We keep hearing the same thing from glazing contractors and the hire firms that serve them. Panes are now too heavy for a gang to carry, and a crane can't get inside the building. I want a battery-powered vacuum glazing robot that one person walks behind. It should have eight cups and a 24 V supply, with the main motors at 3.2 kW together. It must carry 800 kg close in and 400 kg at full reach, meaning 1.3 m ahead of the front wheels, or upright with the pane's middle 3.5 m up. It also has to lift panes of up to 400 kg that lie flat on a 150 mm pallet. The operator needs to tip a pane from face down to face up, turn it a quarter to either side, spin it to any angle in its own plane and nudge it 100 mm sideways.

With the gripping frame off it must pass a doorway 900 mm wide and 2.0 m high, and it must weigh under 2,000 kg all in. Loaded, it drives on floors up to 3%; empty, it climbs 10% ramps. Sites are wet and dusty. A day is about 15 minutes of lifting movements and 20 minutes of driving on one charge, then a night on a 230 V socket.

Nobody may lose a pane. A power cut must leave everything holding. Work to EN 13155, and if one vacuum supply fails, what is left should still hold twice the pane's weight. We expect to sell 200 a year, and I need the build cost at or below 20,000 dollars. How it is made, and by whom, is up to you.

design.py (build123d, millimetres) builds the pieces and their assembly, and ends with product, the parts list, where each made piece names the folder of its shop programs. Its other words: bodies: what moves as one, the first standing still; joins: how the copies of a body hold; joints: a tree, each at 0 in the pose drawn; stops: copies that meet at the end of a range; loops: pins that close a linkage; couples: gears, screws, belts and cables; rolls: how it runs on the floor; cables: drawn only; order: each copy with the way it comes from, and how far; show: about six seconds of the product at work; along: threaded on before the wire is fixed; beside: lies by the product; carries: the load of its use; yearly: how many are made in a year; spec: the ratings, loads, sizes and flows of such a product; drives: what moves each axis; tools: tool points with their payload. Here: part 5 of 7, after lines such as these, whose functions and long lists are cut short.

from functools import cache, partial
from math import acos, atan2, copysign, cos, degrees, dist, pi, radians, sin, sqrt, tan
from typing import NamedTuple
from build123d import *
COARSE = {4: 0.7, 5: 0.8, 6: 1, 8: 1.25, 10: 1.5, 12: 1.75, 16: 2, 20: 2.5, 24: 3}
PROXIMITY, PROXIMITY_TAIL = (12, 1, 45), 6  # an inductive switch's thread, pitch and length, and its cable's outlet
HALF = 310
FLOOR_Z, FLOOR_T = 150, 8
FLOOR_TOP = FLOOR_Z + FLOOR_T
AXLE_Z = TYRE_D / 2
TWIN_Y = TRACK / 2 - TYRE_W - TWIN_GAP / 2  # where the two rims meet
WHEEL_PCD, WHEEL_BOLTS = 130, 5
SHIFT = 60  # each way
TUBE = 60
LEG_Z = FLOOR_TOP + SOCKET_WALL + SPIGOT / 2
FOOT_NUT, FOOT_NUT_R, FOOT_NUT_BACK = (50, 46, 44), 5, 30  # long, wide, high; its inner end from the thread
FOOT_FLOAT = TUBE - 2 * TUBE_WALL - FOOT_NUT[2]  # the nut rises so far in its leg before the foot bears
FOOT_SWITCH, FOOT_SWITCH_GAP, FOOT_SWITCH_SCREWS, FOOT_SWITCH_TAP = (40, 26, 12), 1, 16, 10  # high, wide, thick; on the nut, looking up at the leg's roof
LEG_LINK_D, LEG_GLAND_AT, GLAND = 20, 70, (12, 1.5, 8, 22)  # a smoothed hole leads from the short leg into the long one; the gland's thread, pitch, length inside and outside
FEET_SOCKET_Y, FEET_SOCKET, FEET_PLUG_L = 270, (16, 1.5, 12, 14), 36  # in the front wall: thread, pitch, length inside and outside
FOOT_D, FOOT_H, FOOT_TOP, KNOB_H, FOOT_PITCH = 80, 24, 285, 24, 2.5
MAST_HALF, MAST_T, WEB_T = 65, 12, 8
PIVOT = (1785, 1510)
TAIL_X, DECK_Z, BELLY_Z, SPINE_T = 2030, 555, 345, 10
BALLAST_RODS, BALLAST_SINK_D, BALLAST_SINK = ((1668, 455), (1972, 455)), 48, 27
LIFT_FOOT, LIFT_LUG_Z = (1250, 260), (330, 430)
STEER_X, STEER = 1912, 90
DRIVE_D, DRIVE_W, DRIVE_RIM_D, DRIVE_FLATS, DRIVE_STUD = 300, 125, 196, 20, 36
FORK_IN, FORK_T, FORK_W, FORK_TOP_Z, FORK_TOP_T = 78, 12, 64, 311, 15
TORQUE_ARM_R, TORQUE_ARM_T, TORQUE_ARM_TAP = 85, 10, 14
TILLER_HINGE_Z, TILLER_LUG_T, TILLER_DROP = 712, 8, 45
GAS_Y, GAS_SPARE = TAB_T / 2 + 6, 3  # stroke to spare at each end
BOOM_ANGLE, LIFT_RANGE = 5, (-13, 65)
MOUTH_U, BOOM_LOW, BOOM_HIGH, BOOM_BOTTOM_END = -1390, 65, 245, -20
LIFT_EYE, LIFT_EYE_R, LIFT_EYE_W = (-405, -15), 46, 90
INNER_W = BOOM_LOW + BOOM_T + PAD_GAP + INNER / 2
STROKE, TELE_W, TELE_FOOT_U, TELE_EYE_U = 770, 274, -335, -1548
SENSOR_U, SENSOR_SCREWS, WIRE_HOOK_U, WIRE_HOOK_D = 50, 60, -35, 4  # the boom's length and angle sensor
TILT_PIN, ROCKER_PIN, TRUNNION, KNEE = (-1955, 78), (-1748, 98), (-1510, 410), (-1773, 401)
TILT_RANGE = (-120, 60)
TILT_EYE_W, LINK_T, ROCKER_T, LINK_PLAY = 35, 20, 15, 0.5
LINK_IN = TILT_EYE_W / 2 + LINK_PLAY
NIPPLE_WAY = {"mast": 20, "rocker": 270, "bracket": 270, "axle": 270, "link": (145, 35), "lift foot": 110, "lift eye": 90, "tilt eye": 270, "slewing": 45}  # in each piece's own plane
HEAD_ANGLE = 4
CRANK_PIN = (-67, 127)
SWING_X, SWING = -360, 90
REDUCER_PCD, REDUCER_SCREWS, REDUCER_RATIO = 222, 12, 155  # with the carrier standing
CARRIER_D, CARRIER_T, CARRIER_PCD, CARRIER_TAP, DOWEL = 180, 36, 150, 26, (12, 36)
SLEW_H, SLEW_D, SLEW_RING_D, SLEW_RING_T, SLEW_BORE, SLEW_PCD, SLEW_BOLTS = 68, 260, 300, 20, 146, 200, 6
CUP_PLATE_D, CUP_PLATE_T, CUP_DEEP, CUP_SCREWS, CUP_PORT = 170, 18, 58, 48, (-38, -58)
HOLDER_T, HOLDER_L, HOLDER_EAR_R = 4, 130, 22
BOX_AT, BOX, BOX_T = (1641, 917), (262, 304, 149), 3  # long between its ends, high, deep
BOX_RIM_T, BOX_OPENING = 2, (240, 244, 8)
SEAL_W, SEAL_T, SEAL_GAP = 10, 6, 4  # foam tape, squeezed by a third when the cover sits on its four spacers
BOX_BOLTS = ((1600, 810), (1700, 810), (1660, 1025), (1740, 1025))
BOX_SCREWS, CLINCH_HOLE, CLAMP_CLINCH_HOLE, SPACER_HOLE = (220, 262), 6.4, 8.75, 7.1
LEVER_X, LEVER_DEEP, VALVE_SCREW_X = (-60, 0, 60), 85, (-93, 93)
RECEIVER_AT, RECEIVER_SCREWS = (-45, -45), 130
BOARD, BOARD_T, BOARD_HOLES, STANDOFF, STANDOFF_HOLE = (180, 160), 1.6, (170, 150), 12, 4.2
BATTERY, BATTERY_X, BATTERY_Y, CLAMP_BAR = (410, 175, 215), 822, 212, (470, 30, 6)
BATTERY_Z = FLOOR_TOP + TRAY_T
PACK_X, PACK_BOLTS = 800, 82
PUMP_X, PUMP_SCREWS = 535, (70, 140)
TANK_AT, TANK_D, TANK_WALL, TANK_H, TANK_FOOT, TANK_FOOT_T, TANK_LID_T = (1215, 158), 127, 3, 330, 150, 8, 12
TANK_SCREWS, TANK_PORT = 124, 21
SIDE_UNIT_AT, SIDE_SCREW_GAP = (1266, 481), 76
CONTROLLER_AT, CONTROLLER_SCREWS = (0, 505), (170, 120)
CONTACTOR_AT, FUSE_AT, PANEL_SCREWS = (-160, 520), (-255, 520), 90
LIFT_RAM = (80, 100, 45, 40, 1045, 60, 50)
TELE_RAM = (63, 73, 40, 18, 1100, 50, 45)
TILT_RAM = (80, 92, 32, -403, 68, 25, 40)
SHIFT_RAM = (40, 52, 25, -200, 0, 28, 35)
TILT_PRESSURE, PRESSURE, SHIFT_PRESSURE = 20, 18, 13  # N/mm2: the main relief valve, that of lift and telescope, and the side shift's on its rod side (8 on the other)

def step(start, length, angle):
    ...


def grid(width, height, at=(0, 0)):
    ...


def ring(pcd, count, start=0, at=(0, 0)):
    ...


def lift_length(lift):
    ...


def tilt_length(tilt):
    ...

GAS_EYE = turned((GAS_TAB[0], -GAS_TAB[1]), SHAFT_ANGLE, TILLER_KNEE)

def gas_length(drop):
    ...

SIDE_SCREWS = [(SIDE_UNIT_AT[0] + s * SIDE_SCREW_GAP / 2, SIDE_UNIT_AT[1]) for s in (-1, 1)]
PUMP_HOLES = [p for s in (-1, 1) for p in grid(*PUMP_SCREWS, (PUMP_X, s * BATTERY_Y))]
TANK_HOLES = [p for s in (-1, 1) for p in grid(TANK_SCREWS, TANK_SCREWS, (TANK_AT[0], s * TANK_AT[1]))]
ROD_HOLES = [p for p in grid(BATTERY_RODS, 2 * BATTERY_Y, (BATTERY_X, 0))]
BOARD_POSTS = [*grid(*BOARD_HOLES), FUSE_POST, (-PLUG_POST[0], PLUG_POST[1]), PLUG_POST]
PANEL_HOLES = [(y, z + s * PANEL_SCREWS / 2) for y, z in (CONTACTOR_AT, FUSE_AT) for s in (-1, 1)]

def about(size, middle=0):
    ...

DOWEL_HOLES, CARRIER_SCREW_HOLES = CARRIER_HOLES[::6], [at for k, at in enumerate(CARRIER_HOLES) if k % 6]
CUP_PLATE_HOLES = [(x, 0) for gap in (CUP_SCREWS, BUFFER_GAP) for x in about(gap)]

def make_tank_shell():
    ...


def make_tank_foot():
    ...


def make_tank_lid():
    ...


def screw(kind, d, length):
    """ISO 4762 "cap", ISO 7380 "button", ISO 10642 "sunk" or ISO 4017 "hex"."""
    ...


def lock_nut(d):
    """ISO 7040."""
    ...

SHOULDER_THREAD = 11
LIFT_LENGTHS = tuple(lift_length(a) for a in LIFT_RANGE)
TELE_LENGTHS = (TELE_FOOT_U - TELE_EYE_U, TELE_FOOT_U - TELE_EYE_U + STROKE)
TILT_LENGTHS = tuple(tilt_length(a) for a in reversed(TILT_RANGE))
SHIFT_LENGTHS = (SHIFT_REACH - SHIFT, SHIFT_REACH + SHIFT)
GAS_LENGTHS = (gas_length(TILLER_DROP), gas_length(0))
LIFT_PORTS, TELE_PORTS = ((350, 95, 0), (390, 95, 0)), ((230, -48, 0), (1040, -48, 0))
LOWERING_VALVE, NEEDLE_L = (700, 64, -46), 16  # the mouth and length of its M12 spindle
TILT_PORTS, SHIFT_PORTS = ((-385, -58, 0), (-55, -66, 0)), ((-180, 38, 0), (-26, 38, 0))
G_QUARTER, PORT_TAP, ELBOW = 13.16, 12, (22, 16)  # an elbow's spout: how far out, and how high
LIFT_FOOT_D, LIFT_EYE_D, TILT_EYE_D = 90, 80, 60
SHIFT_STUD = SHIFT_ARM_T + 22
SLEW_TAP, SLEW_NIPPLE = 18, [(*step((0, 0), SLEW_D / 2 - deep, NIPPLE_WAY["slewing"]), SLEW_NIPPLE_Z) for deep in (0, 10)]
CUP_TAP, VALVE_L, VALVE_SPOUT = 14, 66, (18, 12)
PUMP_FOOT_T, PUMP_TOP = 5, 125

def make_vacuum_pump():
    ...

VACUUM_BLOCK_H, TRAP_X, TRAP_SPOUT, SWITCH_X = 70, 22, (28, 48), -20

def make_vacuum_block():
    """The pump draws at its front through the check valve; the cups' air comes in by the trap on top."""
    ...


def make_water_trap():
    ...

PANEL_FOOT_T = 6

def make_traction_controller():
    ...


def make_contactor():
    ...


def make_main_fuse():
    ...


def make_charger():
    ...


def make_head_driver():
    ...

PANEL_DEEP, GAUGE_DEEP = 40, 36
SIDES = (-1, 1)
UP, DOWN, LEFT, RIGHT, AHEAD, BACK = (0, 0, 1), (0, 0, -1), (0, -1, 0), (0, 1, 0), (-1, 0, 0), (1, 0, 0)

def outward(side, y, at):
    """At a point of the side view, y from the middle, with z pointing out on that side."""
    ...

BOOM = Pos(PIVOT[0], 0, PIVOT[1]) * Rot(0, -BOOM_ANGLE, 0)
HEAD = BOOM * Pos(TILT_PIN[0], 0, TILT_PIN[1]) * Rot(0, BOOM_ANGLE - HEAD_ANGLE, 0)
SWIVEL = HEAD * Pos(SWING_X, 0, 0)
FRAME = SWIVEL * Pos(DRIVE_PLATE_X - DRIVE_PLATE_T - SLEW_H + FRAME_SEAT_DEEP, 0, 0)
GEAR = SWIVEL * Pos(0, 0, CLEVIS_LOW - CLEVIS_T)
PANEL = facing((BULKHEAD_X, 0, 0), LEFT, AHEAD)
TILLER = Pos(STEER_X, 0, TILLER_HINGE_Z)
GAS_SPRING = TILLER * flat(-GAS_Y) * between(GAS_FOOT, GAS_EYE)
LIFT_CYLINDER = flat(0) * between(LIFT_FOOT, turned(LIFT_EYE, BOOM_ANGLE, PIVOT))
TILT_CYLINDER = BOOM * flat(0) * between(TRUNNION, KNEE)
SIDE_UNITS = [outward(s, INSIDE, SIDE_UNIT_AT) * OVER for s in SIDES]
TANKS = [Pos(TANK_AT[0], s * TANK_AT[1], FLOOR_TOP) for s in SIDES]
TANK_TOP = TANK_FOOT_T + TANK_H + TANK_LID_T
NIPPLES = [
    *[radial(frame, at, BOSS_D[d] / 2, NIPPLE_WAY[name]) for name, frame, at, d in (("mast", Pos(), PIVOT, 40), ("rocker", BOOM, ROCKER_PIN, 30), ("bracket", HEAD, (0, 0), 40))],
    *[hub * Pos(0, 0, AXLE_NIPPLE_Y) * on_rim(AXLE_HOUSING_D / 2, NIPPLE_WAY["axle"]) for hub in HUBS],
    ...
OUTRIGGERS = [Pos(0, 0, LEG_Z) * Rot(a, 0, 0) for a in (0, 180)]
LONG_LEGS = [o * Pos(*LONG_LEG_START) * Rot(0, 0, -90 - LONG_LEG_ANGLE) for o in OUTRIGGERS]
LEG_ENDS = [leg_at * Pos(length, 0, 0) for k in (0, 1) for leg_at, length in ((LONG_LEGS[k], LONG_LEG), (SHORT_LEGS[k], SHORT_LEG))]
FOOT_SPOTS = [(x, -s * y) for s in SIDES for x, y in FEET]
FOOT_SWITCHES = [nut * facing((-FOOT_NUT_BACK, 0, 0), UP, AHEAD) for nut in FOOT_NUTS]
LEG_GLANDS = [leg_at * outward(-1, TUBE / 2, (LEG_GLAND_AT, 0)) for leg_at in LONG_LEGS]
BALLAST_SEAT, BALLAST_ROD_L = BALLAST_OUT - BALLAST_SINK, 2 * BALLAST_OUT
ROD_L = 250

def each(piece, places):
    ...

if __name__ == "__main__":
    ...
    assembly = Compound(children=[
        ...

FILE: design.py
        *each(lock_nut(8), [Pos(*at, BATTERY_Z + BATTERY[2] + CLAMP_BAR[2]) for at in ROD_HOLES]),  # Battery nut
        *each(make_vacuum_pump(), [Pos(PUMP_X, s * BATTERY_Y, FLOOR_TOP) * Rot(0, 0, 90 + 90 * s) for s in SIDES]),  # Vacuum pump
        *each(screw("cap", 6, 12), [Pos(*at, FLOOR_TOP + PUMP_FOOT_T) for at in PUMP_HOLES]),  # Pump screw
        *each(make_tank_foot(), TANKS),  # Tank foot
        *each(make_tank_shell(), [at * Pos(0, 0, TANK_FOOT_T) for at in TANKS]),  # Tank shell
        *each(make_tank_lid(), [at * Pos(0, 0, TANK_TOP - TANK_LID_T) for at in TANKS]),  # Tank lid
        *each(make_vacuum_block(), [at * Pos(0, 0, TANK_TOP) for at in TANKS]),  # Vacuum block
        *each(make_water_trap(), [at * Pos(TRAP_X, 0, TANK_TOP + VACUUM_BLOCK_H) for at in TANKS]),  # Water trap
        *each(screw("cap", 8, 16), [Pos(*at, FLOOR_TOP + TANK_FOOT_T) for at in TANK_HOLES]),  # Tank screw
        PANEL * Pos(-CONTROLLER_AT[0], CONTROLLER_AT[1]) * make_traction_controller(),  # Traction controller-1
        PANEL * Pos(-CONTACTOR_AT[0], CONTACTOR_AT[1]) * make_contactor(),  # Contactor-1
        PANEL * Pos(-FUSE_AT[0], FUSE_AT[1]) * make_main_fuse(),  # Main fuse-1
        *each(screw("cap", 6, 12), [PANEL * Pos(-y, z, PANEL_FOOT_T) for y, z in (*grid(*CONTROLLER_SCREWS, CONTROLLER_AT), *PANEL_HOLES)]),  # Panel screw
        SIDE_UNITS[0] * make_charger(),  # Charger-1
        SIDE_UNITS[1] * make_head_driver(),  # Head driver-1
        *each(screw("button", 6, 16), [outward(s, HALF, at) for s in SIDES for at in SIDE_SCREWS]),  # Side screw
    ])


# ---- The product
YELLOW, BLACK, ZINC = "#f2a50c paint", "#1c1d20 paint", "zinc steel"
S235, S355, DC01, CRMO, BRONZE = "mild steel S235", "structural steel S355", "steel DC01", "alloy steel 42CrMo4", "phosphor bronze"  # the 42CrMo4 is bought quenched and tempered


def made(material, finish, *names):
    return {name: {"folder": name.lower().replace(" ", "_"), "material": material, "finish": finish} for name in names}


def standard(code, *names):
    return {name: {"bought": code, "finish": ZINC} for name in names}


def unit(name, material, finish, grams, *threads):
    return {"bought": name, "material": material, "finish": finish, "grams": grams, **({"threads": list(threads)} if threads else {})}


PITCH = {**COARSE, G_QUARTER: 1.337, TANK_PORT: 1.814, 22: 1, 51.6: 2}


def thread(d, start, end, male=False, pitch=None):
    return {"male": male, "d": d, "pitch": pitch or PITCH[d], "from": list(start), "to": list(end)}


def tapped(d, places, start, end):
    return [thread(d, (*at, start), (*at, end)) for at in places]


def nipple_thread(eye_d, name):
    return thread(6, (*step((0, 0), eye_d / 2, NIPPLE_WAY[name]), 0), (*step((0, 0), eye_d / 2 - 10, NIPPLE_WAY[name]), 0))


def port_thread(at):
    return thread(G_QUARTER, at, (at[0], at[1] + PORT_TAP, at[2]))


def panel(name, finish):
    return unit(f"{name}, with panel gasket, IP65", "PA6", finish, 60, thread(22, (0, 0, 0), (0, 0, -18), True))


def cylinder(ram, lengths, more):
    return f"hydraulic cylinder {ram[0]}/{ram[2]} x {lengths[1] - lengths[0]:.0f}, 210 bar, {more}"


def gauge(name):
    return unit(f"{name}, with panel gasket, IP65", "steel", "chrome", 120, thread(51.6, (0, 0, 0), (0, 0, -GAUGE_DEEP), True))


LIFT_UNIT = cylinder(LIFT_RAM, LIFT_LENGTHS, "bronze-bushed eyes, with counterbalance valve, pressure sensor and hand lowering valve")
TELE_UNIT = cylinder(TELE_RAM, TELE_LENGTHS, "with load-holding valves")
TILT_UNIT = cylinder(TILT_RAM, TILT_LENGTHS, "bronze-bushed trunnion sockets and eye, with load-holding valves")
SHIFT_UNIT = cylinder(SHIFT_RAM, SHIFT_LENGTHS, "front flange, with pilot-operated check valves")
GAS_UNIT = "gas spring 8/18 x 60, 700 N"
DRIVE_UNIT = "hub drive wheel 300 x 125, motor 24 V 1200 W, planetary gear 30:1, spring-applied brake 500 N m with hand release, two torque arms"
WHEEL_UNIT = "solid wheel 4.00-8 on a pressed rim"
SWING_UNIT = "planetary gear motor 24 V 300 W, 40:1, 34 N m, spring-applied brake 24 V, geared end switch with absolute angle sensor, keyed shaft 24"
REDUCER_UNIT = "cycloidal reducer size 160, 155:1 at the turning case, 4000 N m, main bearings for 4000 N m"
UNION_UNIT = "two-passage rotary union G1/4 for vacuum, flanged, with torque strap"
TRANSMITTER_UNIT = "radio belly-box transmitter with two sticks, stop button, two-hand release and back-up cable"
SLEW_UNIT = "worm slewing drive 7 inch, 73:1, with gear motor 24 V 300 W"
CUP_UNIT, CUP_VALVE_UNIT = "vacuum cup 300 on an aluminium plate", "push-pull shut-off valve G1/4"
HEAD_UNIT = "tiller head 24 V with throttle, belly button and horn"
VALVE_UNIT = "three-lever valve controller 24 V, spring-centred"
PACK_UNIT = "hydraulic power pack 24 V 2000 W, 12 l, 200 bar, with section relief valves and four open-centre proportional solenoid valves"
PROXIMITY_UNIT = unit("inductive safety switch M12 x 1, 24 V, closed within 4 mm, IP67", "brass", "chrome", 45, thread(PROXIMITY[0], (0, 0, 0), (0, 0, PROXIMITY[2]), True, PROXIMITY[1]))
SWITCH_NUT = unit("thin nut M12 x 1", "brass", "chrome", 4, thread(PROXIMITY[0], (0, 0, 0), (0, 0, 4), pitch=PROXIMITY[1]))
NEEDLE = LOWERING_VALVE, (*LOWERING_VALVE[:2], LOWERING_VALVE[2] + NEEDLE_L)
CYLINDER_BLACK, RUBBER = "#17181a paint", "black rubber"

pieces = {
    **made(S235, YELLOW, "Floor", "Tub side", "Nose front", "Front wall", "Bulkhead", "Rear wall", "Sill", "Spine plate", "Spine end", "Steering stop", "Duct post", "Hoist spacer", "Eye spacer", "Link spacer",
           "Outrigger pad", "Battery tray", "Chain trough", "Pin keeper", "Rail spacer"),
    **made(S355, YELLOW, "Left keel", "Right keel", "Cylinder lug", "Mast plate", "Mast front web", "Mast rear web", "Mast boss", "Axle housing", "Steering housing", "Short leg", "Long leg", "Shift arm", "Shift hub",
           "Boom side", "Boom top", "Boom bottom", "Boom cap", "Pad cover", "Bottom pad cover", "Rocker plate", "Rocker boss", "Curved link", "Bracket side", "Bracket boss", "Bracket web", "Clevis plate", "Upper clevis plate", "Swing hub",
           "Drive plate", "Frame plate", "Rail", "Frame post", "Frame strut", "Bar stub", "Bar sleeve", "Cross bar", "Socket tube", "Outrigger plate", "Outrigger spigot", "Outrigger gusset"),
    **made(DC01, BLACK, "Cover top", "Left cover bevel", "Right cover bevel", "Cover skirt", "Nose lid", "Valve box", "Control box", "Box front", "Box rear", "Box rim", "Valve box cover", "Control box cover"),
    **made(S235, "#27282c paint", "Ballast slab", "Left ballast face", "Right ballast face"),
    **made(S235, BLACK, "Block tab", "Tiller arm", "Heel cap", "Tiller boss", "Tiller tab", "Tiller cam", "Lashing eye", "Nose spacer", "Tank shell", "Tank foot", "Tank lid", "Chain arm", "Chain post"),
    "Nose pin keeper": {"folder": "pin_keeper", "material": S235, "finish": BLACK},
    **made(S355, BLACK, "Swing cap", "Wheel hub", "Hub flange", "Fork top", "Fork leg", "Steering stem", "Steering stop pin", "Tiller block", "Tiller lug", "Switch lug", "Heel bar", "Inner boom", "Inner boom cap", "Nose plate", "Nose doubler", "Trunnion boss"),
    **made(S235, ZINC, "Cup holder", "Battery clamp", "Foot nut"),
    **made("steel C45", ZINC, "Ballast nut", "Bearing spacer", "Axle cap", "Stem ring", "Large cap", "Small cap", "Tiller cap"),
    **made(CRMO, ZINC, "Boom pin", "Lift foot pin", "Tilt pin", "Lug pin", "Nose pin", "Rocker pin", "Link pin", "Tiller pin"),
    **made(CRMO, "blackened steel", "Trunnion pin"),
    **made("steel C45", "blackened steel", "Steering spacer"),
    **made(CRMO, "chrome", "Front axle"),
    **made(BRONZE, "bronze", "Axle bush", "Pivot bush", "Rocker bush", "Link bush"),
    **made("acetal (POM)", "white plastic", "Mouth pad", "Tail pad"),
    **made("stainless steel 304", "stainless steel", "Left duct", "Right duct", "Pad shim"),
    **made("FR4", "green", "Relay board"),
    **standard("ISO7380 M6x8", "Cover screw"),
    **standard("ISO7380 M6x10", "Duct screw", "Clip screw", "Earth screw"),
    **standard("ISO7380 M6x12", "Lid screw"),
    **standard("ISO7380 M6x16", "Trunnion screw", "Side screw"),
    **standard("ISO7380 M5x10", "Box screw", "Receiver screw", "Limiter screw", "Chain screw"),
    **standard("ISO4762 M3x8", "Board screw"),
    **standard("ISO4762 M4x20", "Foot switch screw"),
    **standard("ISO4762 M5x30", "Manifold screw", "Tilt sensor screw"),
    **standard("ISO4762 M6x10", "Strap screw"),
    **standard("ISO4762 M6x12", "Pump screw", "Panel screw"),
    **standard("ISO4762 M6x20", "Sensor screw"),
    **standard("ISO4762 M6x50", "Saddle screw"),
    **standard("ISO4762 M6x60", "Clamp screw"),
    **standard("ISO4762 M6x70", "Tiller head screw"),
    **standard("ISO4762 M8x12", "Box bolt"),
    **standard("ISO4762 M8x16", "Pad cover screw", "Cup screw", "Valve screw", "Tank screw"),
    **standard("ISO4762 M8x20", "Swing cap screw", "Union screw"),
    **standard("ISO4762 M8x25", "Swing motor screw", "Bottom cover screw"),
    **standard("ISO4762 M10x25", "Shift screw"),
    **standard("ISO4762 M10x40", "Swing ring screw"),
    **standard("ISO4762 M12x25", "Frame screw"),
    **standard("ISO4762 M12x40", "Carrier screw"),
    **standard("ISO10642 M6x16", "Small cap screw"),
    **standard("ISO10642 M8x16", "Tail pad screw"),
    **standard("ISO10642 M10x25", "Large cap screw"),
    **standard("ISO4017 M10x25", "Pack bolt"),
    **standard("ISO4017 M10x80", "Rail bolt"),
    **standard("ISO4017 M10x90", "Sleeve bolt"),
    **standard("ISO4017 M12x25", "Wheel bolt", "Torque arm bolt"),
    **standard("ISO4017 M12x30", "Slewing bolt"),
    **standard("ISO4017 M12x90", "Cup bolt"),
    **standard("ISO4017 M12x180", "Tie bolt"),
    **standard("ISO4017 M16x40", "Axle bolt"),
    **standard("ISO4017 M16x50", "Outrigger bolt"),
    **standard("ISO7040 M6", "Tiller head nut"),
    **standard("ISO7040 M8", "Battery nut"),
    **standard("ISO7040 M10", "Sleeve nut", "Rail nut"),
    **standard("ISO7040 M12", "Tie nut", "Cup nut"),
    **standard("ISO7040 M16", "Shift nut"),
    **standard("ISO7040 M24", "Axle nut"),
    **standard("ISO7089 M24", "Axle washer"),
    **standard(f"ROD M20x{BALLAST_ROD_L}", "Ballast rod"),
    **standard(f"ROD M8x{ROD_L}", "Battery rod"),
    **standard("CLINCH M5", "Chain nut"),
    **standard("CLINCH M6", "Clamp nut"),
    **standard(f"ISO2338 {DOWEL[0]}x{DOWEL[1]}", "Carrier dowel"),
    **standard(f"STANDOFF M3x{STANDOFF}", "Standoff"),
    **standard(f"STANDOFF M5x{BOX_RIM_T + SEAL_GAP}", "Cover spacer"),
    "Stem key": unit("parallel key DIN 6885 A 10 x 8 x 50", "steel", "steel", 30),
    "Shift arm pin": unit("slotted spring pin ISO 8752 12 x 80", "spring steel", "blackened steel", 44),
    "Shoulder screw": unit("shoulder screw ISO 7379 8 x 12, M6", "steel", ZINC, 11, thread(6, (0, 0, 0), (0, 0, -SHOULDER_THREAD), True)),
    "Grease nipple": unit("grease nipple DIN 71412 A M6", "steel", ZINC, 3, thread(6, (0, 0, 0), (0, 0, -5.5), True)),
    "Hose clip": unit("rubber-lined cable clamp 28", "steel", "black plastic", 30),
    "Cable clip": unit("rubber-lined cable clamp 14", "steel", "black plastic", 15),
    "Sleeve saddle": unit("saddle clamp for a 32 hose", "PA6", "black plastic", 35),
    "Chain end": unit("end bracket for a plastic energy chain, inside 21 x 50, radius 75", "PA6", "black plastic", 35),
    "Axle wiper": unit("rod wiper 60 x 70 x 7/10 in a steel case", "rubber NBR", RUBBER, 22),
    "Battery packing": unit("self-adhesive EPDM foam tape 6 x 20", "foam", RUBBER, 20),
    "Box seal": unit("self-adhesive closed-cell EPDM foam tape 6 x 10", "foam", RUBBER, 10),
    **dict.fromkeys(("Box washer", "Limiter washer"), unit("captive nylon sealing washer M5", "PA6", "black plastic", 0.1)),
    "Valve washer": unit("captive nylon sealing washer M8", "PA6", "black plastic", 0.3),
    "Edge trim": unit("rubber edge channel for 8 mm plate", "rubber", RUBBER, 45),
    "Port elbow": unit("swivel elbow G1/4, 250 bar", "steel", ZINC, 60, thread(G_QUARTER, (0, 0, 0), (0, 0, -10), True)),
    "Earth terminal": unit("ring terminal M6 with toothed washer", "brass", "brass", 2),
    "Wheel bearing inner": unit("ball bearing 6208-2RS C3", "steel", "steel", 140),
    "Wheel bearing outer": unit("ball bearing 6208-2RS C3", "steel", "steel", 230),
    "Steering bearing inner": unit("tapered roller bearing 32010 with a Nilos ring", "steel", "steel", 230),
    "Steering bearing outer": unit("tapered roller bearing 32010 with a Nilos ring", "steel", "steel", 140),
    "Front tyre": unit(WHEEL_UNIT, "rubber", RUBBER, 10500),
    "Front rim": unit(WHEEL_UNIT, "steel", BLACK, 3300),
    "Drive motor": unit(DRIVE_UNIT, "steel", ZINC, 15700, *[thread(24, (0, 0, s * FORK_IN), (0, 0, s * (FORK_IN + FORK_T + DRIVE_STUD)), True) for s in SIDES],
                        *[thread(12, (0, TORQUE_ARM_R, s * FORK_IN), (0, TORQUE_ARM_R, s * (FORK_IN - TORQUE_ARM_TAP))) for s in SIDES]),
    "Drive rim": unit(DRIVE_UNIT, "steel", BLACK, 7000),
    "Drive tyre": unit(DRIVE_UNIT, "rubber", RUBBER, 5000),
    "Screw foot": unit("levelling foot 80, M20 x 255", "steel", ZINC, 1100, thread(20, (0, 0, FOOT_H), (0, 0, FOOT_TOP - 6), True)),
    "Foot knob": unit("hand knob 54, M20", "steel", ZINC, 220, thread(20, (0, 0, 0), (0, 0, KNOB_H - 6))),
    "Leg cap": unit("ribbed plug for 60 x 60 x 6 tube", "HDPE", "#f2a50c plastic", 20),
    "Foot switch": unit("flat inductive safety switch 40 x 26 x 12, 24 V, closed within 2 mm, IP67", "PA6", "black plastic", 30),
    "Leg gland": {"bought": f"GLAND M{GLAND[0]}", "finish": "black plastic"},
    "Feet socket": unit("panel socket M12, five poles, 24 V, IP67", "brass", "chrome", 25, thread(FEET_SOCKET[0], (0, 0, 0), (0, 0, -FEET_SOCKET[2]), True, FEET_SOCKET[1]),
                        thread(12, (0, 0, FEET_SOCKET[3]), (0, 0, FEET_SOCKET[3] - 10), pitch=1)),
    "Feet plug": unit("cable plug M12, five poles, 24 V, IP67", "PA6", "black plastic", 15, thread(12, (0, 0, 0), (0, 0, -8), True, 1)),
    **dict.fromkeys(("Socket switch", "Tiller switch"), PROXIMITY_UNIT),
    **dict.fromkeys(("Socket switch nut", "Tiller switch nut"), SWITCH_NUT),
    "Lift barrel": unit(LIFT_UNIT, "steel", CYLINDER_BLACK, 29700, nipple_thread(LIFT_FOOT_D, "lift foot"), thread(12, *NEEDLE)),
    "Lowering knob": unit(LIFT_UNIT, "steel", "red plastic", 45, thread(12, *NEEDLE, True)),
    "Lift rod": unit(LIFT_UNIT, "steel", "chrome", 10000),
    "Lift eye": unit(LIFT_UNIT, "steel", CYLINDER_BLACK, 3200, nipple_thread(LIFT_EYE_D, "lift eye")),
    "Telescope barrel": unit(TELE_UNIT, "steel", CYLINDER_BLACK, 14000, port_thread(TELE_PORTS[0])),
    "Telescope rod": unit(TELE_UNIT, "steel", "chrome", 11800),
    "Tilt barrel": unit(TILT_UNIT, "steel", CYLINDER_BLACK, 12000, *map(port_thread, TILT_PORTS)),
    "Tilt rod": unit(TILT_UNIT, "steel", "chrome", 5100, nipple_thread(TILT_EYE_D, "tilt eye")),
    "Shift barrel": unit(SHIFT_UNIT, "steel", CYLINDER_BLACK, 2500),
    "Shift rod": unit(SHIFT_UNIT, "steel", "chrome", 1150, thread(16, (0, 0, 0), (SHIFT_STUD, 0, 0), True)),
    "Gas spring barrel": unit(GAS_UNIT, "steel", CYLINDER_BLACK, 100),
    "Gas spring rod": unit(GAS_UNIT, "steel", "blackened steel", 50),
    "Swing motor": unit(SWING_UNIT, "aluminium", "#222326 paint", 5000),
    "Swing end switch": unit(SWING_UNIT, "aluminium", "#4a4d54 paint", 500),
    "Swing output": unit(SWING_UNIT, "steel", "steel", 700),
    "Swing sun": unit(REDUCER_UNIT, "steel", "steel", 5500),
    "Swing carrier": unit(REDUCER_UNIT, "steel", "steel", 5000, *tapped(12, CARRIER_SCREW_HOLES, 0, CARRIER_TAP)),
    "Swing hold flange": unit(REDUCER_UNIT, "steel", "steel", 5000),
    "Swing ring": unit(REDUCER_UNIT, "steel", YELLOW, 6500),
    "Union shaft": unit(UNION_UNIT, "stainless steel", "stainless steel", 1200),
    "Union body": unit(UNION_UNIT, "aluminium", "aluminium", 550),
    "Slewing housing": unit(SLEW_UNIT, "cast iron", YELLOW, 12000, *tapped(12, ring(SLEW_PCD, SLEW_BOLTS, 90), 0, SLEW_TAP + 4), thread(6, *SLEW_NIPPLE)),
    "Slewing motor": unit(SLEW_UNIT, "steel", "#222326 paint", 2500),
    "Slewing ring": unit(SLEW_UNIT, "steel", YELLOW, 9000, *tapped(12, ring(SLEW_PCD, SLEW_BOLTS), SLEW_H, SLEW_H - SLEW_TAP)),
    "Cup pad": unit(CUP_UNIT, "rubber NBR", "#ececea plastic", 1900),
    "Cup plate": unit(CUP_UNIT, "aluminium", "aluminium", 1200, *tapped(8, CUP_PLATE_HOLES, 0, -CUP_TAP - 2), *tapped(G_QUARTER, [CUP_PORT], 0, -12)),
    "Cup buffer": unit("rubber buffer 25 x 16 with M8 stud", "rubber", RUBBER, 20, thread(8, (0, 0, 0), (0, 0, -HOLDER_T - 10), True)),
    "Cup valve": unit(CUP_VALVE_UNIT, "brass", "chrome", 110, thread(G_QUARTER, (0, 0, 0), (0, 0, -10), True)),
    "Valve knob": unit(CUP_VALVE_UNIT, "PA6", "black plastic", 12),
    "Manifold": unit("vacuum manifold, one inlet and four outlets", "aluminium", "aluminium", 190),
    "Tube plug": unit("ribbed plug for 60 x 60 tube", "HDPE", "black plastic", 20),
    "Tiller head": unit(HEAD_UNIT, "PA6", "black plastic", 1900),
    "Throttle": unit(HEAD_UNIT, "PA6", "#e8643c plastic", 50),
    "Belly button": unit(HEAD_UNIT, "PA6", "#b3202a plastic", 70),
    "Lever block": unit(VALVE_UNIT, "aluminium", "aluminium", 1800, *tapped(8, [(x, 0) for x in VALVE_SCREW_X], 0, -18), *tapped(8, [(x, 0) for x in LEVER_X], BOX_T + 10, BOX_T - 4)),
    "Valve lever": unit("control lever M8 with knob and sealing bellows 40, IP65", "steel", "black plastic", 70, thread(8, (0, 0, 0), (0, 0, -10), True)),
    "Hose clamp": unit("half of a split hose clamp 32, DIN 3015", "aluminium", "aluminium", 80),
    "Loom grommet": unit("sealing grommet 32 x 3 for an 18 cable", "rubber EPDM", RUBBER, 7),
    "Box grommet": unit("sealing grommet 32 x 3 for a 10 cable", "rubber EPDM", RUBBER, 9),
    "Wall grommet": unit("grommet 64 x 8", "rubber", RUBBER, 18),
    "Pack block": unit(PACK_UNIT, "aluminium", "aluminium", 12000, *tapped(10, [(0, y) for y in about(PACK_BOLTS)], 0, 22)),
    "Pack motor": unit(PACK_UNIT, "steel", CYLINDER_BLACK, 11000),
    "Pack tank": unit(PACK_UNIT, "HDPE", "white plastic", 11500),
    "Battery": unit("sealed lead-acid battery 12 V 120 Ah", "ABS", "dark grey plastic", 35000),
    "Vacuum pump": unit("diaphragm vacuum pump 24 V 60 W, 35 l/min, -85 kPa", "aluminium", "aluminium", 2200),
    "Vacuum block": unit("vacuum valve block G1/2: check valve, pump switch, latching 3/2 suction valve 24 V 5 W with a contact for each position, and a separate vacuum switch", "aluminium", "aluminium", 700,
                         thread(TANK_PORT, (0, 0, 0), (0, 0, -TANK_LID_T), True), *tapped(G_QUARTER, [(TRAP_X, 0)], VACUUM_BLOCK_H, VACUUM_BLOCK_H - 12)),
    "Water trap": unit("intake filter and water trap G1/4, with float", "PC", "clear", 80, thread(G_QUARTER, (0, 0, 0), (0, 0, -10), True)),
    "Traction controller": unit("traction controller 24 V 120 A with brake output, and tiller, enable and creep inputs", "aluminium", "dark grey plastic", 1500),
    "Contactor": unit("main and pump contactor 24 V 200 A", "PA6", "black plastic", 550),
    "Main fuse": unit("fuse holder with main fuse 200 A, charge fuse 25 A and control fuse 25 A", "PA6", "black plastic", 180),
    "Charger": unit("battery charger 230 V to 24 V 18 A, earthed, with mains fuse 6.3 A", "aluminium", "aluminium", 2300, *tapped(6, [(x, 0) for x in about(SIDE_SCREW_GAP)], 0, 14)),
    "Head driver": unit("two-channel DC motor driver 24 V 20 A, with brake output, end-switch and enable inputs, 40 A fuse and terminal strip", "aluminium", "aluminium", 600, *tapped(6, [(x, 0) for x in about(SIDE_SCREW_GAP)], 0, 14)),
    "Radio receiver": unit("radio remote receiver 24 V, 16 outputs and a two-channel stop relay 6 A, with foot gasket, IP65", "PA6", "dark grey plastic", 550, *tapped(5, [(x, 0) for x in about(RECEIVER_SCREWS)], 0, 14)),
    "Radio transmitter": unit(TRANSMITTER_UNIT, "PA6", "#e8b818 plastic", 1100),
    "Transmitter top": unit(TRANSMITTER_UNIT, "PA6", "black plastic", 400),
    "Load limiter": unit("load-moment limiter 24 V with level sensor, CAN bus for its length and angle sensors, six switch inputs and twelve cut-out outputs", "aluminium", "dark grey plastic", 700, *tapped(5, [(x, 0) for x in about(BOX_SCREWS[0])], 0, 14)),
    "Boom sensor": unit("draw-wire length sensor 1 m with inclinometer, 24 V", "aluminium", "aluminium", 600, *tapped(6, [(x, 0) for x in about(SENSOR_SCREWS)], 0, 14)),
    "Tilt sensor": unit("inclinometer 360 degrees, 24 V, CAN, IP67", "aluminium", "black plastic", 90),
    "Selector": panel("selector switch 22 mm, 24 V 6 A", "black plastic"),
    "Recovery switch": panel("spring-return key switch 22 mm, 24 V 6 A", "black plastic"),
    "Sounder": panel("piezo panel sounder 22 mm, 6 to 15 V 20 mA, 95 dB at 9 V", "black plastic"),
    "Release button": panel("shrouded push button 22 mm, 24 V 6 A", "black plastic"),
    "Stop button": panel("emergency stop switch 22 mm, 24 V 6 A", "red plastic"),
    "Key switch": panel("three-position key switch 22 mm, two poles, 24 V 25 A", "black plastic"),
    "Warning lamp": panel("flashing LED warning lamp 22 mm, 6 to 15 V 20 mA", "red plastic"),
    "Mains inlet": panel("three-pole panel inlet 22 mm, 230 V 10 A", "black plastic"),
    "Panel nut": unit("panel nut M22 x 1", "PA6", "black plastic", 3, thread(22, (0, 0, 0), (0, 0, 7))),
    "Vacuum gauge": gauge("vacuum gauge 52 mm, 0 to -100 kPa"),
    "Battery gauge": gauge("battery gauge 52 mm, 24 V"),
    "Gauge nut": unit("spin-lock nut for a 52 mm gauge", "PA6", "black plastic", 12, thread(51.6, (0, 0, 0), (0, 0, 12))),
}
pieces["Foot nut"]["threads"] = tapped(20, [(0, 0)], *about(FOOT_NUT[2])) + [thread(4, (-FOOT_NUT_BACK, y, 0), (FOOT_SWITCH_TAP - FOOT_NUT_BACK, y, 0)) for y in about(FOOT_SWITCH_SCREWS)]
pieces["Ballast nut"]["threads"] = tapped(20, [(0, 0)], 0, BALLAST_SINK + 1)
pieces["Floor"]["threads"] = tapped(8, ROD_HOLES + TANK_HOLES, 0, FLOOR_T) + tapped(6, PUMP_HOLES, 0, FLOOR_T)
pieces["Mast plate"]["threads"] = tapped(20, BALLAST_RODS, 0, MAST_T) + tapped(8, BOX_BOLTS, 0, MAST_T)


def copies(name, *numbers):
    return [f"{name}-{k}" for k in numbers]


def upto(name, last, first=1):
    return copies(name, *range(first, last + 1))


def one(*names):
    return [f"{name}-1" for name in names]


def two(*names):
    return [copy for name in names for copy in upto(name, 2)]


def spot(frame, *point):
    return [round(v, 3) for v in (frame * Pos(*point)).position]


def way(frame, *direction):
    return [round(v, 6) for v in (frame * Pos(*direction)).position - frame.position]


def side_spot(frame, at, y=0):
    return spot(frame, at[0], y, at[1])


def front_wheel(k):
    own = (2 * k + 1, 2 * k + 2)
    return [f"Wheel hub-{k + 1}", f"Hub flange-{k + 1}", *copies("Wheel bearing outer", *own), *copies("Front rim", *own), *copies("Front tyre", *own), *upto("Wheel bolt", WHEEL_BOLTS * (k + 1), WHEEL_BOLTS * k + 1)]


EIGHT = range(1, 9)
bodies = {
    "chassis": one("Floor"),
    "axle": [*one("Front axle", "Shift hub", "Shift arm", "Shift arm pin", "Shift rod", "Shift nut"), *upto("Wheel bearing inner", 4), *two("Bearing spacer", "Axle cap", "Axle bolt")],
    "left wheel": front_wheel(0),
    "right wheel": front_wheel(1),

    "fork": [*one("Fork top", "Steering stem", "Steering stop pin", "Drive motor", "Steering spacer", "Stem ring", "Stem key", "Tiller block", "Block tab", "Tiller pin", "Tiller cap", "Shoulder screw"),
             *one("Tiller lug", "Switch lug", "Tiller switch", "Tiller switch nut"), *two("Fork leg", "Steering bearing inner", "Axle washer", "Axle nut", "Torque arm bolt"),
             "Cable clip-1", "Clip screw-3", "Large cap-5", "Large cap screw-5", "Small cap screw-7"],
    "drive wheel": one("Drive rim", "Drive tyre"),
    "tiller": [*one("Tiller arm", "Tiller boss", "Tiller tab", "Tiller cam", "Heel bar", "Heel cap", "Tiller head", "Belly button"), *two("Throttle", "Tiller head screw", "Tiller head nut"), "Shoulder screw-2"],
    "gas barrel": one("Gas spring barrel"),
    "gas rod": one("Gas spring rod"),
    "boom": [*one("Boom top", "Boom bottom", "Boom cap", "Left duct", "Right duct", "Hoist spacer", "Telescope barrel"), *two("Boom side", "Eye spacer", "Boom pin", "Lug pin", "Large cap", "Large cap screw", "Small cap", "Small cap screw"),
             *upto("Duct post", 6), *upto("Duct screw", 6), *upto("Mouth pad", 4), *upto("Pad cover", 3), *upto("Pad cover screw", 12), *upto("Bottom cover screw", 4), *one("Bottom pad cover", "Hose clip", "Clip screw"),
             *upto("Pad shim", 4), *one("Boom sensor", "Chain trough", "Chain end"), *two("Sensor screw", "Chain nut", "Chain screw", "Pin keeper", "Sleeve saddle"), *upto("Saddle screw", 4), "Port elbow-3"],
    "lift barrel": [*one("Lift barrel", "Lowering knob"), "Grease nipple-12"],
    "lift rod": [*one("Lift rod", "Lift eye"), "Grease nipple-13"],
    "inner boom": [*one("Inner boom", "Inner boom cap", "Telescope rod", "Nose spacer", "Tie bolt", "Tie nut", "Tilt pin", "Nose pin", "Rocker pin"), *two("Nose plate", "Nose doubler", "Nose pin keeper", "Trunnion boss", "Trunnion pin"), *upto("Trunnion screw", 4),
                   *upto("Tail pad", 4), *upto("Tail pad screw", 8), "Large cap-4", "Large cap screw-4", *copies("Small cap", 3, 4), *copies("Small cap screw", 3, 4), "Hose clip-2", "Clip screw-2",
                   *upto("Pad shim", 8, 5), *copies("Grease nipple", 10, 11), *one("Chain arm", "Chain post"), "Chain end-2", *copies("Chain nut", 3, 4), *copies("Chain screw", 3, 4)],
    "tilt barrel": ["Tilt barrel-1", *two("Port elbow")],
    "tilt rod": ["Tilt rod-1", "Grease nipple-14"],
    "rocker": [*two("Rocker plate", "Rocker bush"), "Rocker boss-1", "Link pin-1", "Small cap-5", "Small cap screw-5", "Grease nipple-2", "Pin keeper-4"],
    "left link": ["Curved link-1", *copies("Link bush", 1, 2), *copies("Grease nipple", 6, 7)],
    "right link": ["Curved link-2", *copies("Link bush", 3, 4), *copies("Grease nipple", 8, 9)],
    "bracket": [*one("Bracket boss", "Bracket web", "Clevis plate", "Upper clevis plate", "Swing cap", "Swing motor", "Swing end switch", "Swing carrier", "Swing hold flange", "Link spacer"), *two("Bracket side", "Carrier dowel"),
                *copies("Pivot bush", 3, 4), *upto("Carrier screw", len(CARRIER_SCREW_HOLES)), *upto("Swing cap screw", 4), *upto("Swing motor screw", 4),
                "Link pin-2", "Small cap-6", "Small cap screw-6", "Grease nipple-3", "Pin keeper-5", "Tilt sensor-1", *two("Tilt sensor screw")],
    "swing sun": one("Swing output", "Swing sun"),
    "swivel": [*one("Swing ring", "Swing hub", "Drive plate", "Slewing housing", "Slewing motor", "Union shaft"), *two("Union screw"), *upto("Swing ring screw", REDUCER_SCREWS), *upto("Slewing bolt", SLEW_BOLTS), "Grease nipple-15"],
    "cup frame": [*one("Slewing ring", "Frame plate", "Union body", "Strap screw"), *upto("Frame screw", SLEW_BOLTS), *two("Rail", "Frame post", "Frame strut", "Cross bar", "Manifold"), *upto("Cup screw", 16), *upto("Cup buffer", 16),
                  *[c for name in ("Bar stub", "Bar sleeve", "Sleeve bolt", "Sleeve nut", "Rail spacer", "Rail bolt", "Rail nut", "Manifold screw") for c in upto(name, 4)],
                  *[c for name in ("Tube plug", "Cup pad", "Cup plate", "Cup holder", "Cup bolt", "Cup nut", "Cup valve", "Valve knob") for c in upto(name, 8)]],
    **{f"foot nut {k}": [f"Foot nut-{k}", f"Foot switch-{k}", *copies("Foot switch screw", 2 * k - 1, 2 * k)] for k in range(1, 5)},
    **{f"foot {k}": [f"Screw foot-{k}", f"Foot knob-{k}"] for k in range(1, 5)},
}


def joined(how, firsts, seconds):
    return [[a, b, how] for a in firsts for b in seconds]


def paired(how, firsts, seconds):
    return [[a, b, how] for a, b in zip(firsts, seconds, strict=True)]


KEELS, LEGS, BOX_SHELLS = one("Left keel", "Right keel"), [f"{name} leg-{k}" for k in (1, 2) for name in ("Long", "Short")], one("Valve box", "Control box")
# Welds are MAG fillet or corner welds; the cover's seams are only stitch-welded inside, filled and dressed
# Screws without a lock nut go in with medium thread locker, and G threads with sealant; neither is listed
joins = [
    *joined("weld", one("Floor"), [*KEELS, *one("Nose front", "Front wall", "Bulkhead", "Rear wall", "Sill", "Socket tube"), *two("Tub side", "Cylinder lug", "Mast plate", "Battery tray")]),
    *joined("weld", KEELS, one("Nose front", "Front wall", "Bulkhead", "Socket tube")),
    *joined("weld", two("Tub side"), one("Front wall", "Bulkhead", "Rear wall", "Sill", "Socket tube")),
    *joined("weld", two("Cylinder lug"), one("Bulkhead", "Rear wall")),
    *joined("weld", two("Mast plate"), [*one("Rear wall", "Mast front web", "Mast rear web", "Spine end", "Mast boss"), *two("Spine plate")]),
    *joined("weld", one("Steering housing"), two("Spine plate")),
    ["Steering stop-1", "Spine plate-1", "weld"],
    ["Lashing eye-1", "Spine end-1", "weld"],
    *paired("weld", KEELS, two("Axle housing")),
    *paired("weld", two("Wheel hub"), two("Hub flange")),
    *joined("weld", one("Cover top"), one("Left cover bevel", "Right cover bevel")),
    *paired("weld", two("Cover skirt"), one("Left cover bevel", "Right cover bevel")),
    *[j for k in (1, 2) for j in (
        *joined("weld", [f"Outrigger plate-{k}"], [f"Outrigger spigot-{k}", f"Short leg-{k}", *copies("Outrigger pad", 2 * k - 1, 2 * k)]),
        [f"Long leg-{k}", f"Short leg-{k}", "weld"],
        *joined("weld", copies("Outrigger gusset", 2 * k - 1, 2 * k), [f"Outrigger plate-{k}", f"Short leg-{k}", f"Long leg-{k}"]))],
    ["Shift hub-1", "Shift arm-1", "weld"],
    *joined("weld", one("Fork top"), [*two("Fork leg"), *one("Steering stem", "Steering stop pin")]),
    *joined("weld", one("Tiller block"), one("Tiller lug", "Switch lug", "Block tab")),
    *joined("weld", one("Tiller arm"), one("Tiller boss", "Tiller tab", "Tiller cam", "Heel bar", "Heel cap")),
    *joined("weld", two("Boom side"), one("Boom top", "Boom bottom", "Boom cap")),
    *joined("weld", ["Boom side-1"], upto("Duct post", 3)),
    *joined("weld", ["Boom side-2"], upto("Duct post", 6, 4)),
    *joined("weld", ["Boom side-2"], [*two("Pin keeper"), "Chain trough-1"]),
    *paired("weld", ["Cylinder lug-2", "Rocker plate-2", "Bracket side-2"], upto("Pin keeper", 5, 3)),
    *joined("weld", ["Nose plate-2"], two("Nose pin keeper")),
    *joined("weld", one("Chain post"), ["Nose doubler-2", "Chain arm-1"]),
    *joined("weld", one("Inner boom"), [*two("Nose plate"), "Inner boom cap-1"]),
    *paired("weld", two("Nose plate") * 2, two("Nose doubler", "Trunnion boss")),
    *joined("weld", one("Rocker boss"), two("Rocker plate")),
    *joined("weld", two("Bracket side"), one("Bracket boss", "Bracket web", "Clevis plate", "Upper clevis plate")),
    ["Swing hub-1", "Drive plate-1", "weld"],
    *joined("weld", two("Rail"), [*two("Frame post", "Frame strut"), "Frame plate-1"]),
    *joined("weld", one("Frame plate"), two("Frame post")),
    *paired("weld", copies("Rail", 1, 1, 2, 2), upto("Bar stub", 4)),
    *paired("weld", copies("Rail", 1, 2, 1, 2) * 2, upto("Bar sleeve", 4) + upto("Rail spacer", 4)),
    *paired("weld", two("Tank shell") * 2, two("Tank foot", "Tank lid")),
    *paired("weld", BOX_SHELLS * 3, two("Box front", "Box rear", "Box rim")),
    *paired("weld", two("Box rim") * 2, two("Box front", "Box rear")),
    *paired("press", two("Axle housing", "Axle bush"), two("Axle bush", "Axle wiper")),
    *joined("press", one("Clevis plate"), two("Carrier dowel")),
    *paired("press", copies("Mast boss", 1, 1) + copies("Bracket boss", 1, 1), upto("Pivot bush", 4)),
    *joined("press", one("Rocker boss"), two("Rocker bush")),
    *paired("press", copies("Curved link", 1, 1, 2, 2), upto("Link bush", 4)),
    *paired("press", copies("Wheel hub", 1, 1, 2, 2), upto("Wheel bearing outer", 4)),
    *joined("press", one("Steering housing"), two("Steering bearing outer")),
    ["Shift hub-1", "Shift arm pin-1", "press"],  # the pin is made oversize and springs shut in its hole; drawn as it sits
    *joined("press", one("Control box"), upto("Standoff", len(BOARD_POSTS))),  # these and the nuts clinch into the sheet
    *paired("press", ["Box rim-1"] * 4 + ["Box rim-2"] * 4, upto("Cover spacer", 8)),
    *paired("press", copies("Box rear", 1, 1, 2, 2), upto("Clamp nut", 4)),
    *paired("press", ["Chain trough-1"] * 2 + ["Chain arm-1"] * 2, upto("Chain nut", 4)),
    *paired("press", ["Cross bar-1", "Bar stub-3", "Bar stub-4", "Cross bar-2", "Cross bar-1", "Bar stub-1", "Bar stub-2", "Cross bar-2"], upto("Tube plug", 8)),  # held by soft ribs
    *paired("press", LEGS, upto("Leg cap", 4)),  # held by soft ribs
    *paired("glue", upto("Screw foot", 4), upto("Foot knob", 4)),  # screwed on with high-strength thread locker
    *paired("glue", upto("Cup plate", 8), upto("Cup pad", 8)),  # vulcanised on by the cup's maker
    *paired("glue", two("Battery", "Box rim"), two("Battery packing", "Box seal")),  # self-adhesive
    *paired("snap", BOX_SHELLS, two("Loom grommet")),
    *paired("snap", copies("Valve box", 1, 1) + one("Control box"), upto("Box grommet", 3)),
    *paired("snap", copies("Rear wall", 1, 1, 1) + one("Front wall"), upto("Wall grommet", 4)),
    ["Bulkhead-1", "Edge trim-1", "snap"],
]

WORLD = Pos()
# The feet stand as they first touch the ground; wound on down, each lifts its nut to the leg's roof and then bears.
FOOT_BEARS, FOOT_LIFT = ((rise - FOOT_FLOAT) / FOOT_PITCH * 360 for rise in (0, LEG_Z - TUBE / 2 - FOOT_H))


def hinge(name, on, moves, at, axis=RIGHT, **more):
    return {"name": name, "type": "hinge", "on": on, "moves": moves, "at": list(at), "axis": list(axis), **more}


def slide(name, on, moves, frame, lengths, now):
    return {"name": name, "type": "slide", "on": on, "moves": moves, "at": spot(frame, 0, 0, 0), "axis": way(frame, 1, 0, 0), "range": [round(v - now, 2) for v in lengths]}


joints = [
    hinge("lift", "chassis", "boom", side_spot(WORLD, PIVOT), range=LIFT_RANGE),
    {"name": "telescope", "type": "slide", "on": "boom", "moves": "inner boom", "at": spot(BOOM, MOUTH_U, 0, INNER_W), "axis": way(BOOM, *AHEAD), "range": [0, STROKE]},
    hinge("tilt", "inner boom", "bracket", spot(HEAD, 0, 0, 0), range=TILT_RANGE),
    hinge("swing", "bracket", "swivel", spot(SWIVEL, 0, 0, 0), way(HEAD, *UP), range=[-SWING, SWING]),
    hinge("swing sun", "bracket", "swing sun", spot(GEAR, 0, 0, 0), way(HEAD, *UP)),
    hinge("rotation", "swivel", "cup frame", spot(FRAME, 0, 0, 0), way(HEAD, *AHEAD)),  # endless: the vacuum passes a rotary union
    {"name": "side shift", "type": "slide", "on": "chassis", "moves": "axle", "at": [0, 0, AXLE_Z], "axis": RIGHT, "range": [-SHIFT, SHIFT]},
    hinge("left wheel", "axle", "left wheel", (0, -TWIN_Y, AXLE_Z)),
    hinge("right wheel", "axle", "right wheel", (0, TWIN_Y, AXLE_Z)),
    hinge("steering", "chassis", "fork", (STEER_X, 0, DECK_Z), UP, range=[-STEER, STEER]),
    hinge("travel", "fork", "drive wheel", (STEER_X, 0, DRIVE_D / 2)),
    hinge("tiller", "fork", "tiller", spot(TILLER, 0, 0, 0), range=[0, TILLER_DROP], holds_by=one("Gas spring barrel", "Gas spring rod")),
    hinge("gas spring foot", "fork", "gas barrel", spot(GAS_SPRING, 0, 0, 0)),
    slide("gas spring", "gas barrel", "gas rod", GAS_SPRING, GAS_LENGTHS, gas_length(0)),
    hinge("lift cylinder foot", "chassis", "lift barrel", side_spot(WORLD, LIFT_FOOT)),
    slide("lift cylinder", "lift barrel", "lift rod", LIFT_CYLINDER, LIFT_LENGTHS, lift_length(0)),
    hinge("rocker", "inner boom", "rocker", side_spot(BOOM, ROCKER_PIN)),
    hinge("left link", "rocker", "left link", side_spot(BOOM, KNEE, -LINK_IN - LINK_T / 2)),
    hinge("right link", "rocker", "right link", side_spot(BOOM, KNEE, LINK_IN + LINK_T / 2)),
    hinge("trunnion", "inner boom", "tilt barrel", side_spot(BOOM, TRUNNION)),
    slide("tilt cylinder", "tilt barrel", "tilt rod", TILT_CYLINDER, TILT_LENGTHS, tilt_length(0)),
    *[{"name": f"foot nut {k}", "type": "slide", "on": "chassis", "moves": f"foot nut {k}", "at": [*at, LEG_Z], "axis": UP, "range": [0, FOOT_FLOAT], "holds_by": "load"} for k, at in enumerate(FOOT_SPOTS, 1)],
    *[{"name": f"foot {k}", "type": "screw", "on": f"foot nut {k}", "moves": f"foot {k}", "at": [*at, LEG_Z], "axis": UP, "pitch": FOOT_PITCH, "range": [FOOT_BEARS, FOOT_LIFT], "after": {f"foot nut {k}": FOOT_FLOAT}}
      for k, at in enumerate(FOOT_SPOTS, 1)],
]

loops = [
    {"between": ["lift rod", "boom"], "at": side_spot(BOOM, LIFT_EYE), "axis": RIGHT},
    {"between": ["tilt rod", "rocker"], "at": side_spot(BOOM, KNEE), "axis": RIGHT},
    *[{"between": [link, "bracket"], "at": side_spot(HEAD, CRANK_PIN, s * (LINK_IN + LINK_T / 2)), "axis": RIGHT} for s, link in zip(SIDES, ("left link", "right link"))],
    {"between": ["gas rod", "tiller"], "at": side_spot(TILLER, GAS_EYE, -GAS_Y), "axis": RIGHT},
]

couples = [{"follows": "swing sun", "drive": "swing", "ratio": -REDUCER_RATIO, "between": one("Swing sun", "Swing ring"), "unit": True}]

STOPS = {"telescope": ("Telescope barrel", "Telescope rod"), "side shift": ("Shift barrel", "Shift rod"), "tiller": ("Tiller lug", "Heel bar"), "steering": ("Steering stop", "Steering stop pin")}
stops = [{"joint": j["name"], "at": end, "between": one(*STOPS[j["name"]])} for j in joints if j["name"] in STOPS for end in j["range"]]
stops += [{"joint": "swing", "at": -side * SWING, "between": ["Swing hub-1", plate]} for side, plate in zip(SIDES, two("Bracket side"))]
stops += [{"joint": f"foot {k}", "at": FOOT_LIFT, "between": [f"Screw foot-{k}", name]} for k, name in enumerate(LEGS, 1)]
stops += [{"joint": f"foot nut {k}", "at": end, "between": [f"Foot nut-{k}", name]} for k, name in enumerate(LEGS, 1) for end in (0, FOOT_FLOAT)]


def ram_force(ram, pulling=False, pressure=PRESSURE):
    return pressure * pi / 4 * (ram[0] ** 2 - pulling * ram[2] ** 2)


def ram_torque(force, length, at):
    """N m at a hinge that stands at that angle."""
    return round(force * abs(length(at + 0.5) - length(at - 0.5)) / radians(1) / 1000, -2)


LIFT_TORQUE, TILT_TORQUE = ram_torque(ram_force(LIFT_RAM), lift_length, 0), ram_torque(ram_force(TILT_RAM, True, TILT_PRESSURE), tilt_length, HEAD_ANGLE - LIFT_RANGE[1])
TELE_FORCE, SHIFT_FORCE = round(ram_force(TELE_RAM, True), -2), round(ram_force(SHIFT_RAM, True, SHIFT_PRESSURE), -2)
# Forces are those at the relief valve's pressure, on the weaker stroke of a slide; speeds follow from the pump's 5 l/min, throttled for the side shift.
# A cylinder's torque changes with its lever. Lift is stated with the boom near level, tilt at its least with the pane upright;
# over their whole ranges the rated load takes at most 82% of the lift's torque and 83% of the tilt's
# The swing's 34 N m through 155:1 at 75% give 3950 N m; the rated pane, flat and swung right out, asks 3150.
# The brake of a cylinder is its load-holding valves, and that of the rotation its self-locking worm
drives = [
    {"joint": "lift", "by": one("Lift barrel", "Lift rod"), "rated": LIFT_TORQUE, "peak": LIFT_TORQUE, "speed": 2.5, "brake": True},
    {"joint": "telescope", "by": one("Telescope barrel", "Telescope rod"), "rated": TELE_FORCE, "peak": TELE_FORCE, "speed": 27, "brake": True},
    {"joint": "tilt", "by": one("Tilt barrel", "Tilt rod"), "rated": TILT_TORQUE, "peak": TILT_TORQUE, "speed": 7, "brake": True},
    {"joint": "swing", "by": one("Swing motor", "Swing output"), "rated": 3900, "peak": 4000, "speed": 2.9, "brake": True},
    {"joint": "rotation", "by": one("Slewing housing", "Slewing ring"), "rated": 1000, "peak": 1500, "speed": 6, "brake": True},
    {"joint": "side shift", "by": one("Shift barrel", "Shift rod"), "rated": SHIFT_FORCE, "peak": SHIFT_FORCE, "speed": 20, "brake": True},
    {"joint": "travel", "by": one("Drive motor", "Drive rim"), "rated": 180, "peak": 400, "speed": 320, "brake": True},
]


# ---- Order of assembly
def put(names, direction=None, travel=60):
    names = [names] if isinstance(names, str) else names
    return {"put": names, **({"from": list(direction), "travel": travel} if direction else {})}


def led(names, *moves):
    """Pieces that come in by several straight moves, given as (direction, length) from their place outward."""
    return {"put": [names] if isinstance(names, str) else names, "path": [[round(v * length, 3) for v in direction] for direction, length in moves]}


def group(name, *steps):
    return {"group": name, "steps": list(steps)}


def each_side(name, count=1, travel=60, first=1):
    return [put(upto(name, first + count * (k + 1) - 1, first + count * k), out, travel) for k, out in enumerate((LEFT, RIGHT))]


def pinned(pin_copy, cap, number, travel=200):
    return [put(pin_copy, RIGHT, travel), put(f"{cap}-{number}", LEFT, 30), put(f"{cap} screw-{number}", LEFT, 40)]


def normal(place, sign=1):
    return way(place, 0, 0, sign)


def greased(*numbers):
    return [put(f"Grease nipple-{n}", normal(NIPPLES[n - 1]), 30) for n in numbers]


BOOM_UP, BOOM_DOWN, BOOM_AHEAD = (way(BOOM, *d) for d in (UP, DOWN, AHEAD))
HEAD_UP, HEAD_DOWN, HEAD_AHEAD, HEAD_BACK = (way(HEAD, *d) for d in (UP, DOWN, AHEAD, BACK))


def outrigger_steps(k):
    n, top = k + 1, normal(OUTRIGGERS[k])
    out, ends = (LEFT, RIGHT)[k], (2 * k + 1, 2 * k + 2)
    return [
        *[group(f"foot nut {e}", put(f"Foot nut-{e}"), put(f"Foot switch-{e}", normal(FOOT_SWITCHES[e - 1])), put(copies("Foot switch screw", 2 * e - 1, 2 * e), normal(FOOT_SWITCHES[e - 1]))) for e in ends],
        group(f"outrigger {n}", put(f"Outrigger plate-{n}"), *[put(names, (RIGHT, LEFT)[k]) for names in (f"Outrigger spigot-{n}", copies("Outrigger pad", *ends))], put(f"Short leg-{n}", out), put(f"Long leg-{n}", way(LONG_LEGS[k], *BACK)),
              put(f"Outrigger gusset-{ends[0]}", top), put(f"Outrigger gusset-{ends[1]}", normal(OUTRIGGERS[k], -1)),
              put(f"Leg gland-{n}", normal(LEG_GLANDS[k]), 20), *[put(name, way(LEG_ENDS[e - 1], *BACK), 100) for e in ends for name in (f"@foot nut {e}", f"Leg cap-{e}")],
              put(copies("Screw foot", *ends), DOWN, 300), put(copies("Foot knob", *ends), UP, 40)),
        put(f"@outrigger {n}", out, 300), put(f"Outrigger bolt-{n}", DOWN, 70), put(f"Feet plug-{n}", AHEAD, 30)]


def wheel_steps(k):
    n, out, inward = k + 1, (LEFT, RIGHT)[k], (RIGHT, LEFT)[k]
    rings = lambda number: [f"Wheel bearing inner-{number}", f"Wheel bearing outer-{number}"]
    return [
        group(f"hub {n}", put(f"Wheel hub-{n}"), put(f"Hub flange-{n}", inward, 60), put(rings(2 * k + 1), inward, 30), put(f"Bearing spacer-{n}", out, 120), put(rings(2 * k + 2), out, 30)),
        put(f"@hub {n}", out, 140), put(f"Axle cap-{n}", out, 30), put(f"Axle bolt-{n}", out, 60),
        *[put([f"Front rim-{w}", f"Front tyre-{w}"], out, 240) for w in (2 * k + 1, 2 * k + 2)], put(upto("Wheel bolt", WHEEL_BOLTS * n, WHEEL_BOLTS * k + 1), out, 140)]


def cup_steps(n):
    return [
        group(f"cup {n}", put([f"Cup pad-{n}", f"Cup plate-{n}"]), put([f"Cup valve-{n}", f"Valve knob-{n}"], HEAD_BACK, 30), put(f"Cup holder-{n}", HEAD_BACK, 120),
              put(copies("Cup screw", 2 * n - 1, 2 * n), HEAD_BACK, 100), put(copies("Cup buffer", 2 * n - 1, 2 * n), HEAD_BACK, 100)),
        put(f"@cup {n}", HEAD_AHEAD, 150), put(f"Cup bolt-{n}", LEFT, 100), led(f"Cup nut-{n}", (RIGHT, 30), (HEAD_BACK, 120))]


def chain_end_steps(n):
    own = (2 * n - 1, 2 * n)
    return [put(copies("Chain nut", *own), BOOM_DOWN, 20), put(f"Chain end-{n}", BOOM_UP), put(copies("Chain screw", *own), BOOM_UP)]


def box_shell_steps(k, *more):
    n, out, inward = k + 1, (LEFT, RIGHT)[k], (RIGHT, LEFT)[k]
    return [
        group(f"box {n}", put(f"Box rear-{n}"), put(copies("Clamp nut", 2 * n - 1, 2 * n), AHEAD, 20), put(BOX_SHELLS[k], AHEAD), *more, put(f"Box front-{n}", AHEAD), put(f"Box rim-{n}", out),
              put(upto("Cover spacer", 4 * n, 4 * k + 1), inward, 30), put(f"Box seal-{n}", out)),
        put(f"@box {n}", out, 200)]


chassis_steps = [
    put("Floor-1"), put("Socket tube-1", UP, 100), put(KEELS, UP, 150), put("Nose front-1", AHEAD), put("Front wall-1", UP, 420), put("Bulkhead-1", BACK), put(two("Cylinder lug"), UP, 600), put("Rear wall-1", BACK),
    put("Pin keeper-3", RIGHT), put(two("Battery tray"), UP, 600),
    *each_side("Tub side"), *each_side("Axle housing", travel=80),
    group("mast", put("Mast plate-1"), put(["Mast front web-1", "Mast rear web-1", "Spine plate-1"], RIGHT), put("Spine plate-2", RIGHT, 120), put("Spine end-1", BACK), put("Mast plate-2", RIGHT),
          put("Mast boss-1", LEFT, 160), put("Steering housing-1", UP, 250), put(one("Steering stop", "Lashing eye"), DOWN)),
    put("@mast", BACK, 200), led("Sill-1", (BACK, 20), (DOWN, 60)),
    *each_side("Axle bush", travel=70), *each_side("Pivot bush"), *greased(1, 4, 5),
]

axle_steps = [
    group("shift arm", put("Shift hub-1"), put("Shift arm-1", BACK)), put("@shift arm", UP, 400), put("Front axle-1", LEFT, 560), put("Shift arm pin-1", UP, 250), *each_side("Axle wiper", travel=230),
    put(one("Shift barrel", "Shift rod"), RIGHT, 200), put(upto("Shift screw", 4), RIGHT, 220), led("Shift nut-1", (LEFT, 40), (UP, 300)),
    put("Nose lid-1", UP, 200), *each_side("Lid screw", 2),
    *wheel_steps(0), *wheel_steps(1),
]
